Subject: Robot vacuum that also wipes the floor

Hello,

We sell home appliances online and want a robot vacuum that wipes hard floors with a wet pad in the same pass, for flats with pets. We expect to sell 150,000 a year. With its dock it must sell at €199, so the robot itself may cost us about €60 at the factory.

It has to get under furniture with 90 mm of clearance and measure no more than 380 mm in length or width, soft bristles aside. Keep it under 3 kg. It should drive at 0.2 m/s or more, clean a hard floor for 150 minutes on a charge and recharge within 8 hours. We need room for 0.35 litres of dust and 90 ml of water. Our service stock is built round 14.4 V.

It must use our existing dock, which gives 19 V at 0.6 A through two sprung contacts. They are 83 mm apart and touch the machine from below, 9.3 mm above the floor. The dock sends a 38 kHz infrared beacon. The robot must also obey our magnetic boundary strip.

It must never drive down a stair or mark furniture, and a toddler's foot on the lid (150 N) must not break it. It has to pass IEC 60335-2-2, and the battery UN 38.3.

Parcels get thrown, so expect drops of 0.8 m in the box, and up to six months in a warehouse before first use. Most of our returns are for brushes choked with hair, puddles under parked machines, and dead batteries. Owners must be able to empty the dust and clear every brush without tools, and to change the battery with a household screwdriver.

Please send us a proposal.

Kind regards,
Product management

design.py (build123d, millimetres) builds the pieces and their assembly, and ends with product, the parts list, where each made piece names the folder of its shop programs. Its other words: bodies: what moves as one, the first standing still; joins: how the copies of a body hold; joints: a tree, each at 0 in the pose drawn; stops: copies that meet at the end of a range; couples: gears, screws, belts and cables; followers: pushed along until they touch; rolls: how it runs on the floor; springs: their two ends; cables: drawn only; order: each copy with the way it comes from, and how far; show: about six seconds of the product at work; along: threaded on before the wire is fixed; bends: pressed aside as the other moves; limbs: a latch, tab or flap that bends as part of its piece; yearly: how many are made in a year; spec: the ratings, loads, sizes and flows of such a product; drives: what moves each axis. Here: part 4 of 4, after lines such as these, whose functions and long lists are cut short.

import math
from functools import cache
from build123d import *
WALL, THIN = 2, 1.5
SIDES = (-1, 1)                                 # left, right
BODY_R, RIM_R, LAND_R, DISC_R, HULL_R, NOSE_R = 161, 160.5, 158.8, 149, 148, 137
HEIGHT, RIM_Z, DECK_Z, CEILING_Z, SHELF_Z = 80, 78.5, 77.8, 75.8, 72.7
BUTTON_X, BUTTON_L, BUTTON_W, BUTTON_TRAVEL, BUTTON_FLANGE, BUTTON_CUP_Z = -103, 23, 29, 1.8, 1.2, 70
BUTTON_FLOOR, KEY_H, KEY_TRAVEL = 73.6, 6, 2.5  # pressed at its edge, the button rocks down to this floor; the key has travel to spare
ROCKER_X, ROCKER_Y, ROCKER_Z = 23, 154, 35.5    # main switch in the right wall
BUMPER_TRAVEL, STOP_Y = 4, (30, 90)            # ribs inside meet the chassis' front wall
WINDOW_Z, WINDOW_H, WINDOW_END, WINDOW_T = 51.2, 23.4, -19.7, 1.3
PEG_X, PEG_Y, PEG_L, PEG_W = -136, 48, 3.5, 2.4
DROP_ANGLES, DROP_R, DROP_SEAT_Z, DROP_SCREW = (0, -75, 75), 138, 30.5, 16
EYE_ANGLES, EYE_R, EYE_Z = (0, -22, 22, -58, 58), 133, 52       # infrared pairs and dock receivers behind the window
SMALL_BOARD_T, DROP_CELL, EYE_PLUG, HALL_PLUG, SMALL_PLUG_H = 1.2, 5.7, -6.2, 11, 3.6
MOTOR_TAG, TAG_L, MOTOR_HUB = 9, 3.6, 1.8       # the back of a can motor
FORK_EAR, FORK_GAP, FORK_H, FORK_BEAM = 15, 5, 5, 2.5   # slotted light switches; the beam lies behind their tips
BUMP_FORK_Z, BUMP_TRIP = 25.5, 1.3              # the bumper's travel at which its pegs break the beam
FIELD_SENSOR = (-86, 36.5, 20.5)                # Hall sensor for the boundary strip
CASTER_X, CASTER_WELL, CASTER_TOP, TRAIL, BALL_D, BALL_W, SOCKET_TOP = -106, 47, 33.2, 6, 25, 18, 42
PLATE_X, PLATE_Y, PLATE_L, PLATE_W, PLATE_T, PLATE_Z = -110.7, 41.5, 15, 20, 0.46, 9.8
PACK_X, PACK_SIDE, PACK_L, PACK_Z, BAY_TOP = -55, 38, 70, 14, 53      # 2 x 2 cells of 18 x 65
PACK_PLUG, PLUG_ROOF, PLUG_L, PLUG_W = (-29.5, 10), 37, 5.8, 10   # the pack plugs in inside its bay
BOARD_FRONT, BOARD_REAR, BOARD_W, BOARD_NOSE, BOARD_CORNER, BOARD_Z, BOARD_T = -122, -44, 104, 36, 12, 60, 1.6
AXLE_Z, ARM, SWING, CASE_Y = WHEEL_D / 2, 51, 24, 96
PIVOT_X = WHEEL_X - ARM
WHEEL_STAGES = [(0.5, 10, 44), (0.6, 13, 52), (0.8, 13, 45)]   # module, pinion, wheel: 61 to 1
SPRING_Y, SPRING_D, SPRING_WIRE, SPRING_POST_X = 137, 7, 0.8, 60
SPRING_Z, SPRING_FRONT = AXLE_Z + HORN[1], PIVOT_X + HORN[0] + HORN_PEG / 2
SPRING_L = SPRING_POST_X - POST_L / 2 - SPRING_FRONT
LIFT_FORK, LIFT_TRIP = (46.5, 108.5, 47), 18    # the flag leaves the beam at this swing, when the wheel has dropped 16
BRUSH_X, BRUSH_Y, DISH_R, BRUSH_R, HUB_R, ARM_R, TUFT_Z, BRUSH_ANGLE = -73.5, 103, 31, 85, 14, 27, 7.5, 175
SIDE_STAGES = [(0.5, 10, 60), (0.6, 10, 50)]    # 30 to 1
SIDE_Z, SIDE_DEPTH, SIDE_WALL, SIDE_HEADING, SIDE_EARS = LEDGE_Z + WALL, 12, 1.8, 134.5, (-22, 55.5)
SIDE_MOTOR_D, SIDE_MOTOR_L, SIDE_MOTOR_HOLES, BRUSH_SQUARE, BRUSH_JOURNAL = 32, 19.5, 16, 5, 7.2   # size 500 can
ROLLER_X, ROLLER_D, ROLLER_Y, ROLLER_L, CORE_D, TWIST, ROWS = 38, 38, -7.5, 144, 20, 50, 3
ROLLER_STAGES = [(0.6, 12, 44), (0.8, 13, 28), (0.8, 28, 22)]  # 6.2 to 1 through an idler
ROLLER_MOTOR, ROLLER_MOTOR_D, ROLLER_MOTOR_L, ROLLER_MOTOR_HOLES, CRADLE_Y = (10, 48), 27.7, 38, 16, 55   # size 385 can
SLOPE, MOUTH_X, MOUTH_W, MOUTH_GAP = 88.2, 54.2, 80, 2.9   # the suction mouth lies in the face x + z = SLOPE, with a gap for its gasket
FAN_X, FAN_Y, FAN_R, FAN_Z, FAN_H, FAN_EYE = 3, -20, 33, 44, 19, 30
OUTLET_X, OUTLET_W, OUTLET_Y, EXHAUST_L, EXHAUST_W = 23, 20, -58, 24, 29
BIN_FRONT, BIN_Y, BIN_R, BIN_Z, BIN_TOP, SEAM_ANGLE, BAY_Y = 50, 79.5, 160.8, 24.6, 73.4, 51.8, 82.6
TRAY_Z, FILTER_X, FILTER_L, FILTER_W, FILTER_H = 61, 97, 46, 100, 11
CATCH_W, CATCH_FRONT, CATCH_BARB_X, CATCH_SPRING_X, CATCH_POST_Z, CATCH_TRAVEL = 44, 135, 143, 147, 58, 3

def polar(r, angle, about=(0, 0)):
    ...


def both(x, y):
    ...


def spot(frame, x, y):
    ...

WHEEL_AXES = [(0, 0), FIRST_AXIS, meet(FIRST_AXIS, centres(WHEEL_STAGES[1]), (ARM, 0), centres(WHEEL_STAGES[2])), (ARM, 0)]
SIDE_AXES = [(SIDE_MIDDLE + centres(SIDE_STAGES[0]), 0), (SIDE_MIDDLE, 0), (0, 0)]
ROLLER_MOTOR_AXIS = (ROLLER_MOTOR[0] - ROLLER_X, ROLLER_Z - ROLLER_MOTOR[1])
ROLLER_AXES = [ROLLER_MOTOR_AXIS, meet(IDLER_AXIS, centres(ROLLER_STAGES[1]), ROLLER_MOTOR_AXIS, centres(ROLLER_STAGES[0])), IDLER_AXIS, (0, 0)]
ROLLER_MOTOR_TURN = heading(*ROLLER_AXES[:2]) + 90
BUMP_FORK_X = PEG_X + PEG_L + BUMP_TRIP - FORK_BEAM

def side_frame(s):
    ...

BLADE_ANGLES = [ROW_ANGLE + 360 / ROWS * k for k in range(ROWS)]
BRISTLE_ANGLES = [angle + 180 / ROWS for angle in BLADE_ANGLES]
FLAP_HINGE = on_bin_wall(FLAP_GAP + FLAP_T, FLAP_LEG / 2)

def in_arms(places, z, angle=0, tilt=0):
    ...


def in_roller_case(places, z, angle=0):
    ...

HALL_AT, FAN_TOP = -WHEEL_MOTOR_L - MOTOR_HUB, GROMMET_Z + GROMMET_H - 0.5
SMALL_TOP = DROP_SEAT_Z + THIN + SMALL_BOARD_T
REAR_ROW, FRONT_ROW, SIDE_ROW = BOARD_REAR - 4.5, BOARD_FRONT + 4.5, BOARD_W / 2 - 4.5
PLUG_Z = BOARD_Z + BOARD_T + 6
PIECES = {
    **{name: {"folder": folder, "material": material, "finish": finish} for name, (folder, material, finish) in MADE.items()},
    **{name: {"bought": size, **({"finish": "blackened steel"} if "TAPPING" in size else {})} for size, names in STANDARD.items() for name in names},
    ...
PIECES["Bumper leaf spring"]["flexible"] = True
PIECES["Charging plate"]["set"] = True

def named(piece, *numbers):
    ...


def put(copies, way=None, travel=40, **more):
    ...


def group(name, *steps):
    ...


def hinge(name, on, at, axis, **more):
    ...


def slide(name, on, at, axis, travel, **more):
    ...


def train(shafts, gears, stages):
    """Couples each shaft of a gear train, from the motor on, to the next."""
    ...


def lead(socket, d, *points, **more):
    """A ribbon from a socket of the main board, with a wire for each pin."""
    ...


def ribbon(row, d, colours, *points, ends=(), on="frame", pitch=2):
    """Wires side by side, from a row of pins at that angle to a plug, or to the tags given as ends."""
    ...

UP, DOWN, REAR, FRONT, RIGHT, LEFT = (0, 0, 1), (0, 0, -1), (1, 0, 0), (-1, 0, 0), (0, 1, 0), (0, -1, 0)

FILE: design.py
BODIES = {
    "frame": ["Chassis-1"],
    "bumper": ["Bumper-1", "Bumper rim-1", "Window-1", "Rubbing strip-1", "Retaining strip-1", *named("Strip screw", *range(1, 8))],
    "button": ["Button-1"], "key": ["Start key plunger-1"],
    "caster": ["Caster fork-1", "Caster axle-1"],
    "caster roller": named("Caster roller half", 1, 2),
    "roller": ["Roller core-1", "Roller drive end-1", "Roller idle end-1", "Roller pin-1", "Socket gear-1", *named("Roller blade", 1, 2, 3),
               *named("Bristle row", 1, 2, 3)],
    "roller idler": ["Idler gear-1"], "roller gear": ["Roller gear-1"], "roller rotor": ["Roller motor shaft-1", "Roller pinion-1"],
    "blower": ["Blower impeller-1"],
    "bin": ["Dust bin-1", "Bin lid-1", "Lid seal-1", "Inlet flap-1", "Filter tray-1", "Tray seal-1", "Filter-1", "Filter foam-1", "Catch spring-1"],
    "catch": ["Bin catch-1", "Catch washer-1", "Catch screw-1"],
}
ROLLER_SHAFTS = ["roller rotor", "roller gear", "roller idler", "roller"]
JOINTS = [
    slide("bumper", "frame", (-BODY_R, 0, WINDOW_Z), REAR, BUMPER_TRAVEL),   # struck off centre it also skews, and trips one fork
    slide("button", "frame", (BUTTON_X, 0, HEIGHT), DOWN, BUTTON_TRAVEL),
    slide("key", "frame", (BUTTON_X, 0, BOARD_Z + BOARD_T + 3), DOWN, KEY_TRAVEL),
    hinge("caster", "frame", (CASTER_X, 0, CASTER_TOP - 3), UP),
    hinge("caster roller", "caster", (CASTER_X - TRAIL, 0, BALL_D / 2), LEFT),
    *[hinge(name, "frame", place.position, LEFT) for name, place in zip(ROLLER_SHAFTS, in_roller_case(ROLLER_AXES, 5))],
    hinge("blower", "frame", (FAN_X, FAN_Y, FAN_Z), DOWN),
    slide("bin", "frame", (FILTER_X, 0, BIN_Z), REAR, 115, comes_out=True, after={"catch": CATCH_TRAVEL}, holds_by=["Bin catch-1", "Upper housing-1"]),
    slide("catch", "bin", (CATCH_SPRING_X, 0, BIN_TOP), DOWN, CATCH_TRAVEL),
]
COUPLES = train(ROLLER_SHAFTS, ["Roller pinion-1", "Roller gear-1", "Idler gear-1", "Socket gear-1"], ROLLER_STAGES)
STOPS = [
    {"joint": "bumper", "at": 0, "between": ["Retaining strip-1", "Chassis-1"]},
    {"joint": "bumper", "at": BUMPER_TRAVEL, "between": ["Bumper-1", "Chassis-1"]},
    {"joint": "button", "at": 0, "between": ["Button-1", "Top disc-1"]}, {"joint": "button", "at": BUTTON_TRAVEL, "between": ["Button-1", "Upper housing-1"]},
    {"joint": "catch", "at": 0, "between": ["Catch washer-1", "Dust bin-1"]}, {"joint": "catch", "at": CATCH_TRAVEL, "between": ["Bin catch-1", "Dust bin-1"]},
]
SPRING_LIST = [
    {"copy": "Button spring-1", "from": ["frame", [BUTTON_X, 0, BUTTON_CUP_Z]], "to": ["button", [BUTTON_X, 0, DECK_Z]]},
    {"copy": "Catch spring-1", "from": ["bin", [CATCH_SPRING_X, 0, CATCH_POST_Z]], "to": ["catch", [CATCH_SPRING_X, 0, BIN_TOP - 0.3]]},
]
DRIVES = [
    {"joint": "roller", "by": ["Roller motor-1", "Roller motor shaft-1"], "rated": 0.04, "peak": 0.15, "speed": 7200, "brake": False},
    {"joint": "blower", "by": ["Blower-1", "Blower impeller-1"], "rated": 0.005, "peak": 0.01, "speed": 78000, "brake": False},
]

JOINS = [
    ["Top disc-1", "Upper housing-1", "snap"], ["Light guide-1", "Upper housing-1", "press"],
    ["Bumper rim-1", "Bumper-1", "weld"], ["Window-1", "Bumper-1", "glue"], ["Rubbing strip-1", "Bumper-1", "glue"],
    ["Battery pad-1", "Chassis-1", "glue"], ["Start key-1", "Main board-1", "solder"],
    ["Main switch-1", "Chassis-1", "press"], ["Battery socket-1", "Chassis-1", "press"],   # as sold, their side springs latch behind the wall
    ["Battery plug-1", "Battery socket-1", "press"], ["Socket bush-1", "Roller gear case-1", "press"], ["Socket tail bush-1", "Roller gear cover-1", "press"],
    ["Caster stem-1", "Chassis-1", "snap"], ["Caster axle-1", "Caster fork-1", "press"], ["Caster roller half-1", "Caster roller half-2", "weld"],
    ["Roller pinion-1", "Roller motor shaft-1", "press"], ["Short gear pin-3", "Roller gear case-1", "press"], ["Short gear pin-4", "Roller gear case-1", "press"],
    ["Roller drive end-1", "Roller core-1", "glue"], ["Roller idle end-1", "Roller core-1", "glue"], ["Roller pin-1", "Roller idle end-1", "press"],
    *[[copy, "Roller core-1", "snap"] for copy in named("Roller blade", 1, 2, 3)],
    *[[copy, "Roller core-1", "press"] for copy in named("Bristle row", 1, 2, 3)],
    ["Roller guard-1", "Chassis-1", "snap"], ["Guard lip-1", "Roller guard-1", "glue"],
    ["Suction duct lid-1", "Suction duct-1", "weld"], ["Exhaust duct-1", "Blower-1", "glue"], ["Duct gasket-1", "Suction duct-1", "glue"],
    ["Mouth gasket-1", "Chassis-1", "glue"],
    ["Inlet flap-1", "Dust bin-1", "glue"], ["Tray seal-1", "Filter tray-1", "glue"], ["Bin lid-1", "Dust bin-1", "snap"], ["Tank cover-1", "Tank base-1", "weld"],
    ["Lid seal-1", "Bin lid-1", "glue"], ["Fill plug-1", "Tank cover-1", "press"], ["Air valve-1", "Fill plug-1", "press"],
    ["Front hook tape-1", "Tank base-1", "glue"], ["Front loop tape-1", "Mop pad-1", "sew"], ["Pad binding-1", "Mop pad-1", "sew"],
    ["Tank base-1", "Chassis-1", "snap"],   # tank, guard and brushes hang on ramped hooks, and come off with a pull of 10 to 25 N
    *[join for n in (1, 2, 3) for join in ([f"Wick-{n}", "Tank base-1", "press"], [f"Hook tape-{n}", "Tank base-1", "glue"],
        [f"Loop tape-{n}", "Mop pad-1", "sew"])],
]

# Supply rails
#   VBAT 14.4 V, 3 A: battery -> slow 3 A fuse -> main switch, which cuts every drive. It feeds three H-bridges that limit the current themselves
#     (wheel motors 1 A each, roller motor 2.2 A), the blower's own driver, and a low-side switch for each side motor, behind its own 140 mA PTC.
#     Shunts tell the processor of a jammed roller or side brush. With every drive at its rating the rail carries 2.3 A; the motors start one
#   DOCK 19 V, 0.6 A: charging plates -> diode -> step-down charger, 0.48 A and then 16.8 V -> fuse -> battery. The processor only enables it,
#     and ends the charge by its current and the thermistor; it reads the pack's voltage ahead of the main switch.
#   +3V3, 0.8 A: step-down converter, fed through diodes from VBAT or the dock, so that an empty pack still charges.
#   LAMPS 3.3 V, 0.3 A in pulses: all infrared lamps. Each receiver is read with its lamp on and off, and only the difference counts, so a
#     blinded or dead drop sensor reads as "no floor".
# Each part has its own lead to the socket of its name in SOCKETS:
#   wheel: motor and Hall latch; brush, roller: motors; blower: supply, PWM and tacho; lift, bump: light forks; drop, eye: infrared pairs, to
#   analogue inputs, and each eye's 38 kHz dock receiver; field: linear Hall sensor; battery: both poles and the thermistor; dock: one wire to
#   each plate. The eyes' plugs go in through the hatches once the housing is screwed down. The pack's lead is 100 long: it is plugged in with
#   the pack outside its bay, and its slack lies beside the plug.
WIRES = {"GND": "black", "LOW": "black", "A": "blue", "B": "yellow", "PWM": "blue", "TACHO": "yellow", "LAMPS": "orange", "BEACON": "green",
         "OUT": "white", "COUNT": "white", "NTC": "white"}   # supplies are red
POWER, EYE_PLUG_Z = ("red", "black"), EYE_Z - SMALL_BOARD_T - SMALL_PLUG_H
ROLLER_TAGS = [place.position for place in in_roller_case([polar(k * MOTOR_TAG, ROLLER_MOTOR_TURN, ROLLER_MOTOR_AXIS) for k in SIDES], -ROLLER_MOTOR_L - TAG_L)]
PACK_LOOP = [(27, 30), (26, 21), (19, 16), (8, 15.8), (-2, 16), (-6.5, 22), (-5.5, 30), (0, 31), (3, 25), (6.5, 21.5)]   # y and z
CABLES = [
    *ribbon(0, 1.5, ("red", "white", "black"), (PACK_X + PACK_SIDE / 2 + 1, 24, 34.5), *[(PACK_PLUG[0] - 1, *p) for p in PACK_LOOP], (*PACK_PLUG, PLUG_ROOF - 10)),
    *lead("battery", 1.5, (-42, 10, 70), (-32, 10, 63), (*PACK_PLUG, 53), (*PACK_PLUG, PLUG_ROOF + 8)),
    *lead("blower", 1.3, (-40, -17, 66), (FAN_X - FAN_R, FAN_Y, 59)),
    *lead("roller", 1.5, (-36, 24, 67), (-17, 26, 59), (2, 25, 52), ends=ROLLER_TAGS),
    *lead("main switch", 1.5, (-38, 45, 71), (-26, 84, 71), (-2, 110, 71.5), (10, 126, 71.5), (20, 143, 67), (23, 145, 53),
          ends=[(ROCKER_X + k * 3.5, ROCKER_Y - 13, ROCKER_Z + 2.4) for k in SIDES]),
    *lead("front eye", 1, (-120, 27, 71), (-127, 25, 65), (-129, 22, 52), (-128, 16, 43), (-127, 6, 40.5), (-EYE_R - EYE_PLUG, 0, EYE_PLUG_Z)),
    *lead("front drop", 1, (-121, -24, 69), (-128, -19, 62), (-133, -17, 51), (-137, -10, 43), (-DROP_R, 0, SMALL_TOP + SMALL_PLUG_H)),
    *lead("field", 1, (-95, 55, 66), (-98, 58, 56), (-98, 48, 40), (FIELD_SENSOR[0] - HALL_PLUG, FIELD_SENSOR[1], FIELD_SENSOR[2] + SMALL_BOARD_T + SMALL_PLUG_H)),
]
MODULES, SIDE_DRIVES, BRUSH_STEPS = [], [], []
for n, (side, s) in enumerate(zip(("left", "right"), SIDES), 1):
    case, cover, arm, out, inward = f"{side.title()} gear case-1", f"{side.title()} gear cover-1", f"{side} arm", (0, s, 0), (0, -s, 0)
    pair, tufts = (2 * n - 1, 2 * n), named("Bristle tuft", 3 * n - 2, 3 * n - 1, 3 * n)
    cover_screws, pins = named("Gear cover screw", *range(4 * n - 3, 4 * n + 1)), named("Gear pin", *pair)
    shafts = [f"{side} wheel rotor", f"{side} first gear", f"{side} second gear", f"{side} wheel"]
    side_shafts = [f"{side} brush rotor", f"{side} side gear", f"{side} brush"]
    gears = [f"Motor pinion-{n}", f"First gear-{n}", f"Second gear-{n}", f"Output gear-{n}"]
    side_gears = [f"Motor pinion-{n + 2}", f"Side gear-{n}", f"Brush gear-{n}"]
    BODIES |= {
        arm: [case, cover, f"Wheel motor-{n}", f"Hall board-{n}", *cover_screws, *pins,
              *named("Wheel motor screw", *pair), *named("Axle bush", n, n + 2)],
        shafts[0]: [f"Wheel motor shaft-{n}", gears[0], f"Encoder magnet-{n}"], shafts[1]: gears[1:2], shafts[2]: gears[2:3],
        shafts[3]: [gears[3], f"Wheel axle-{n}", f"Wheel-{n}", f"Tyre-{n}"],
        side_shafts[0]: [f"Side motor shaft-{n}", side_gears[0]], side_shafts[1]: side_gears[1:2], side_shafts[2]: [side_gears[2], f"Brush hub-{n}", *tufts],
    }
    JOINTS += [hinge(arm, "frame", (PIVOT_X, s * CASE_Y, AXLE_Z), RIGHT, range=[0, SWING], lifted=True),
               *[hinge(name, arm, (PIVOT_X + u, s * (CASE_Y + 7), AXLE_Z + v), LEFT) for name, (u, v) in zip(shafts, WHEEL_AXES)],
               *[hinge(name, "frame", (*spot(side_frame(s), *axis), SIDE_Z + 5), (0, 0, s)) for name, axis in zip(side_shafts, SIDE_AXES)]]
    COUPLES += train(shafts, gears, WHEEL_STAGES) + train(side_shafts, side_gears, SIDE_STAGES)
    STOPS += [{"joint": arm, "at": angle, "between": [case, stop]} for angle, stop in ((0, "Upper housing-1"), (SWING, "Chassis-1"))]
    SPRING_LIST += [{"copy": f"Wheel spring-{n}", "from": [arm, [SPRING_FRONT, s * SPRING_Y, SPRING_Z]],
                     "to": ["frame", [SPRING_FRONT + SPRING_L, s * SPRING_Y, SPRING_Z]]}]
    DRIVES += [{"joint": shafts[3], "by": [f"Wheel motor-{n}", f"Wheel motor shaft-{n}"], "rated": 0.11, "peak": 0.4, "speed": 470, "brake": False},
               {"joint": side_shafts[2], "by": [f"Side motor-{n}", f"Side motor shaft-{n}"], "rated": 0.03, "peak": 0.1, "speed": 960, "brake": False}]
    JOINS += [[f"Charging plate-{n}", "Chassis-1", "stake"], *[[pin, case, "press"] for pin in pins], [f"Axle bush-{n}", case, "press"],
              [f"Axle bush-{n + 2}", cover, "press"],
              [gears[0], f"Wheel motor shaft-{n}", "press"], [f"Encoder magnet-{n}", f"Wheel motor shaft-{n}", "press"],
              [f"Hall board-{n}", f"Wheel motor-{n}", "solder"],
              [gears[3], f"Wheel axle-{n}", "press"], [f"Wheel-{n}", f"Wheel axle-{n}", "press"], [f"Tyre-{n}", f"Wheel-{n}", "overmould"],
              [side_gears[0], f"Side motor shaft-{n}", "press"], [f"Short gear pin-{n}", f"Side gear case-{n}", "press"], [f"Brush hub-{n}", side_gears[2], "snap"],
              *[[f"Brush hub-{n}", tuft, "overmould"] for tuft in tufts]]
    side_tags = [(*spot(side_frame(s), *tag), SIDE_Z + SIDE_DEPTH + SIDE_WALL + SIDE_MOTOR_L + TAG_L) for tag in both(SIDE_AXES[0][0], MOTOR_TAG)]
    wheel_plug = in_arms([polar(HALL_PLUG, 45)], HALL_AT - SMALL_BOARD_T - SMALL_PLUG_H)[n - 1].position
    CABLES += [
        *lead(f"{side} wheel", 1, (-41, s * 43, 68), (-33, s * 50, 64), (-23, s * 57, 57), (-18, s * 58.3, 48), wheel_plug, on=arm),
        *lead(f"{side} lift", 1, (-51, s * 60, 69), (-32, s * 86, 70), (0, s * 92, 71), (33, s * 92, 71), (52, s * 99, 69), (58, s * 107, 62),
              (LIFT_FORK[0] + 9, s * LIFT_FORK[1], LIFT_FORK[2] + FORK_H)),
        *lead(f"{side} drop", 1, (-65, s * 62, 68), (-56, s * 90, 56), (-52, s * 115, 48), (-43, s * 128, 44),
              (*polar(DROP_R, 180 - s * 75), SMALL_TOP + SMALL_PLUG_H)),
        *lead(f"{side} wall eye", 1, (-79, s * 54, 71), (-75, s * 64, 67), (-71, s * 80, 52), (-69, s * 92, 42), (-68, s * 103, 41),
              (*polar(EYE_R + EYE_PLUG, 180 - s * 58), EYE_PLUG_Z)),
        *lead(f"{side} brush", 1.3, (-103, s * 57, 68), (-101, s * 68, 67), ends=side_tags),
        *lead(f"{side} eye", 1, (-113, s * 38, 71), (-118, s * 38, 66), (-117, s * 36, 57), (-111, s * 36, 50), (-110, s * 40, 42), (-115, s * 45, 40),
              (*polar(EYE_R + EYE_PLUG, 180 - s * 22), EYE_PLUG_Z)),
        *lead(f"{side} bump", 1, (-124, s * 12, 69), (-133, s * 22, 66), (-137, s * 28, 55), (-133, s * 35, 42), (-127, s * 44, 35),
              (BUMP_FORK_X + 9, s * PEG_Y, BUMP_FORK_Z + FORK_H)),
        *ribbon(90, 1.3, [POWER[n - 1]], (FRONT_ROW, s, PLUG_Z), (-124, s * 4, 69), (-127, s * 13, 62), (-123, s * 18, 50), (-122, s * 27, 36), (-117, s * 32, 21),
                (PLATE_X, s * (PLATE_Y - PLATE_W / 2 + 2), PLATE_Z + WALL + PLATE_T)),
    ]
    MODULES += [
        group(f"{side} output", put(f"Wheel axle-{n}"), put(gears[3], inward)),
        group(f"{side} cover", put(cover), put(f"Axle bush-{n + 2}", inward)),
        group(f"{side} wheel", put(f"Wheel-{n}"), put(f"Tyre-{n}", out)),
        group(f"{side} module", put(case), put(f"Axle bush-{n}", out), put(pins, out), put([f"Wheel motor-{n}", f"Wheel motor shaft-{n}"], inward),
              put(named("Wheel motor screw", *pair), out), put(gears[0], out), put(f"Hall board-{n}", inward), put(f"Encoder magnet-{n}", inward),
              put(f"@{side} output", out), put(gears[1], out), put(gears[2], out), put(f"@{side} cover", out), put(cover_screws, out),
              put(f"@{side} wheel", out), put(f"Pivot block-{n}", out)),
        put(f"@{side} module", UP, 80), put(f"Saddle cap-{n}", UP, 60), put(named("Cap screw", *pair), UP, 60), put(f"Pivot block screw-{n}", DOWN),
        put(f"{side.title()} wheel hood-1", UP), put(named("Hood screw", *pair), UP),
        put(f"Wheel spring-{n}", UP),   # hooked on the horn, then drawn over the hood's post
    ]
    SIDE_DRIVES += [
        group(f"{side} side cover", put(f"Side gear cover-{n}"), put([f"Side motor-{n}", f"Side motor shaft-{n}"], UP),
              put(named("Side motor screw", *pair), DOWN), put(side_gears[0], DOWN)),
        group(f"{side} side drive", put(f"Side gear case-{n}"), put(f"Short gear pin-{n}", UP), put(side_gears[2], UP), put(side_gears[1], UP),
              put(f"@{side} side cover", UP)),
        put(f"@{side} side drive", UP, 70), put(named("Side drive screw", *pair), UP, 60),
    ]
    BRUSH_STEPS += [group(f"{side} brush", put(f"Brush hub-{n}"), *[put(tuft, (*polar(1, 120 * k - s * BRUSH_ANGLE), 0), 15) for k, tuft in enumerate(tufts)]),
                    put(f"@{side} brush", DOWN)]

ORDER = [
    put("Chassis-1"), put(named("Charging plate", 1, 2), DOWN), put("Main switch-1", RIGHT), put("Battery socket-1", UP), put("Mouth gasket-1", (1, 0, 1)),
    *[put(named(f"Drop sensor {piece}", 1, 2, 3), UP, 60) for piece in ("lens", "holder", "board")], put(named("Drop sensor screw", *range(1, 7)), UP, 60),
    put("Field sensor board-1", UP, 60), put("Field sensor screw-1", UP, 60),
    *SIDE_DRIVES, *MODULES,
    put(named("Light fork", 1, 2, 3, 4), UP, 60), put(named("Light fork screw", 1, 2, 3, 4), UP, 60),
    group("roller cover", put("Roller gear cover-1"), put("Socket tail bush-1", LEFT)),
    group("roller drive", put("Roller gear case-1"), put(named("Short gear pin", 3, 4), RIGHT), put("Socket bush-1", RIGHT),
          put(["Roller motor-1", "Roller motor shaft-1"], LEFT),
          put(named("Roller motor screw", 1, 2), RIGHT), put("Roller pinion-1", RIGHT), put("Socket gear-1", RIGHT), put("Roller gear-1", RIGHT),
          put("Idler gear-1", RIGHT), put("@roller cover", RIGHT), put(named("Roller cover screw", 1, 2, 3), RIGHT)),
    put("@roller drive", UP, 80), put("Roller drive screw-1", UP), put("Saddle cap-3", UP), put(named("Cap screw", 5, 6), UP),
    group("blower", put(["Blower-1", "Blower impeller-1"]), put(named("Blower grommet", 1, 2, 3), UP), put("Exhaust duct-1", LEFT)),
    put("@blower", UP, 50), put(named("Blower washer", 1, 2, 3), UP), put(named("Blower screw", 1, 2, 3), UP),
    group("duct", put("Suction duct-1"), put("Suction duct lid-1", UP), put("Duct gasket-1", REAR)), put("@duct", UP), put(named("Duct screw", 1, 2, 3), UP),
    group("main board", put("Main board-1"), put(["Start key-1", "Start key plunger-1"], UP)), put("@main board", UP), put(named("Board screw", 1, 2, 3, 4), UP),
    group("tray", put("Filter tray-1"), put("Tray seal-1", UP), put(["Filter-1", "Filter foam-1"], UP)),
    group("lid", put("Bin lid-1"), put("Lid seal-1", DOWN)),
    group("bin", put("Dust bin-1"), put("Inlet flap-1", path=[[3, 0, 3], [0, 0, 50]]), put("Catch spring-1", UP), put("Bin catch-1", UP),
          put("Catch washer-1", DOWN), put("Catch screw-1", DOWN), put("@tray", UP), put("@lid", UP)),
    put("@bin", REAR, 120),
    group("top", put("Upper housing-1"), put(named("Obstacle sensor board", *range(1, 6)), DOWN), put(named("Obstacle sensor screw", *range(1, 6)), DOWN),
          put("Bumper leaf spring-1", FRONT), put("Leaf screw-1", FRONT)),
    put("@top", UP, 70), put(named("Housing screw", 1, 2, 3, 4), DOWN, 60),
    put("Light guide-1", UP), put("Button spring-1", UP), put("Button-1", UP), put("Top disc-1", UP),
    group("bumper", put("Bumper-1"), put("Window-1", FRONT, 160), put("Bumper rim-1", UP), put("Rubbing strip-1", FRONT, 160)),
    put("@bumper", FRONT, 170), put("Retaining strip-1", DOWN), put(named("Strip screw", *range(1, 8)), DOWN),
    put("Battery pad-1", DOWN, 60), put("Battery plug-1", DOWN), put("Battery-1", DOWN, 60), put("Battery door-1", DOWN), put(named("Door screw", 1, 2), DOWN),
    group("roller", put("Roller core-1"),
          *[put(f"{piece}-{k}", (x, 0, -y)) for piece, angles in (("Bristle row", BRISTLE_ANGLES), ("Roller blade", BLADE_ANGLES))
            for k, (x, y) in enumerate([polar(1, a - TWIST / 2) for a in angles], 1)],
          put("Roller drive end-1", RIGHT), put("Roller idle end-1", LEFT), put("Roller pin-1", LEFT), put("Roller bearing-1", LEFT)),
    put("@roller", path=[[0, -4.8, 0], [0, 0, -50]]),
    group("guard", put("Roller guard-1"), put("Guard lip-1", DOWN)), put("@guard", DOWN),
    group("caster roller", put("Caster roller half-1"), put("Caster roller half-2", LEFT)),
    group("caster", put("Caster fork-1"), put("Caster stem-1", DOWN), put("@caster roller", DOWN), put("Caster axle-1", LEFT)),
    put("@caster", DOWN, 50),
    *BRUSH_STEPS,
    group("plug", put("Fill plug-1"), put("Air valve-1", DOWN)),
    group("pad", put("Mop pad-1"), put("Pad binding-1", DOWN)),
    group("tank", put("Tank base-1"), put(named("Wick", 1, 2, 3), UP), put("Tank cover-1", UP), put("@plug", UP),
          *[put([f"Hook tape-{n}", f"Loop tape-{n}"], DOWN) for n in (1, 2, 3)], put(["Front hook tape-1", "Front loop tape-1"], DOWN), put("@pad", DOWN)),
    put("@tank", DOWN),
]

product = {
    "name": "Robot vacuum with mop tank",
    "yearly": 150000,
    "pieces": PIECES,
    "bodies": BODIES,
    "joins": JOINS,
    "joints": JOINTS,
    "stops": STOPS,
    "couples": COUPLES,
    "followers": [{"joint": "key", "between": ["Start key plunger-1", "Button-1"], "toward": -1}],
    "drives": DRIVES,
    "springs": SPRING_LIST,
    "limbs": [{"name": "flap", "of": "Inlet flap-1", "box": [[52, -60, 33], [63, 45, FLAP_HINGE[1] - 0.2]], "at": [FLAP_HINGE[0], ROLLER_Y, FLAP_HINGE[1]],
               "axis": list(LEFT), "range": [0, 60]}],
    "bends": [["Bumper leaf spring-1", "Bumper-1"]],
    "rolls": {"along": list(FRONT), "wheels": [["left wheel", "Tyre-1"], ["right wheel", "Tyre-2"], ["caster roller", *named("Caster roller half", 1, 2)]]},
    "cables": CABLES,
    "order": ORDER,
    "show": [
        {"move": {"button": BUTTON_TRAVEL}, "seconds": 0.3}, {"move": {"button": 0}, "seconds": 0.3},
        {"move": {"roll": 400, "left brush": 1440, "right brush": 1440, "roller": 3600, "blower": 7200, "flap": 60}, "seconds": 2.2, "steady": True},
        {"move": {"bumper": BUMPER_TRAVEL}, "seconds": 0.3},
        {"move": {"bumper": 0, "caster": 180}, "seconds": 0.4},
        {"move": {"roll": 200, "left brush": 2160, "right brush": 2160, "roller": 5400, "blower": 10800}, "seconds": 1.2, "steady": True},
        {"move": {"flap": 0, "catch": CATCH_TRAVEL}, "seconds": 0.3}, {"move": {"bin": 80}, "seconds": 1},
    ],
    "spec": {"grams": 2500, "volts": 14.4, "run_hours": 2.5, "size": [None, None, HEIGHT],
             "flows": [{"of": "air", "bar": 0.01, "in": [MOUTH_X, ROLLER_Y, SLOPE - MOUTH_X - 1],
                        "out": [OUTLET_X, OUTLET_Y - EXHAUST_L + 8, FAN_Z + FAN_H / 2], "open": {"flap": 60}, "bore": 4}]},
}
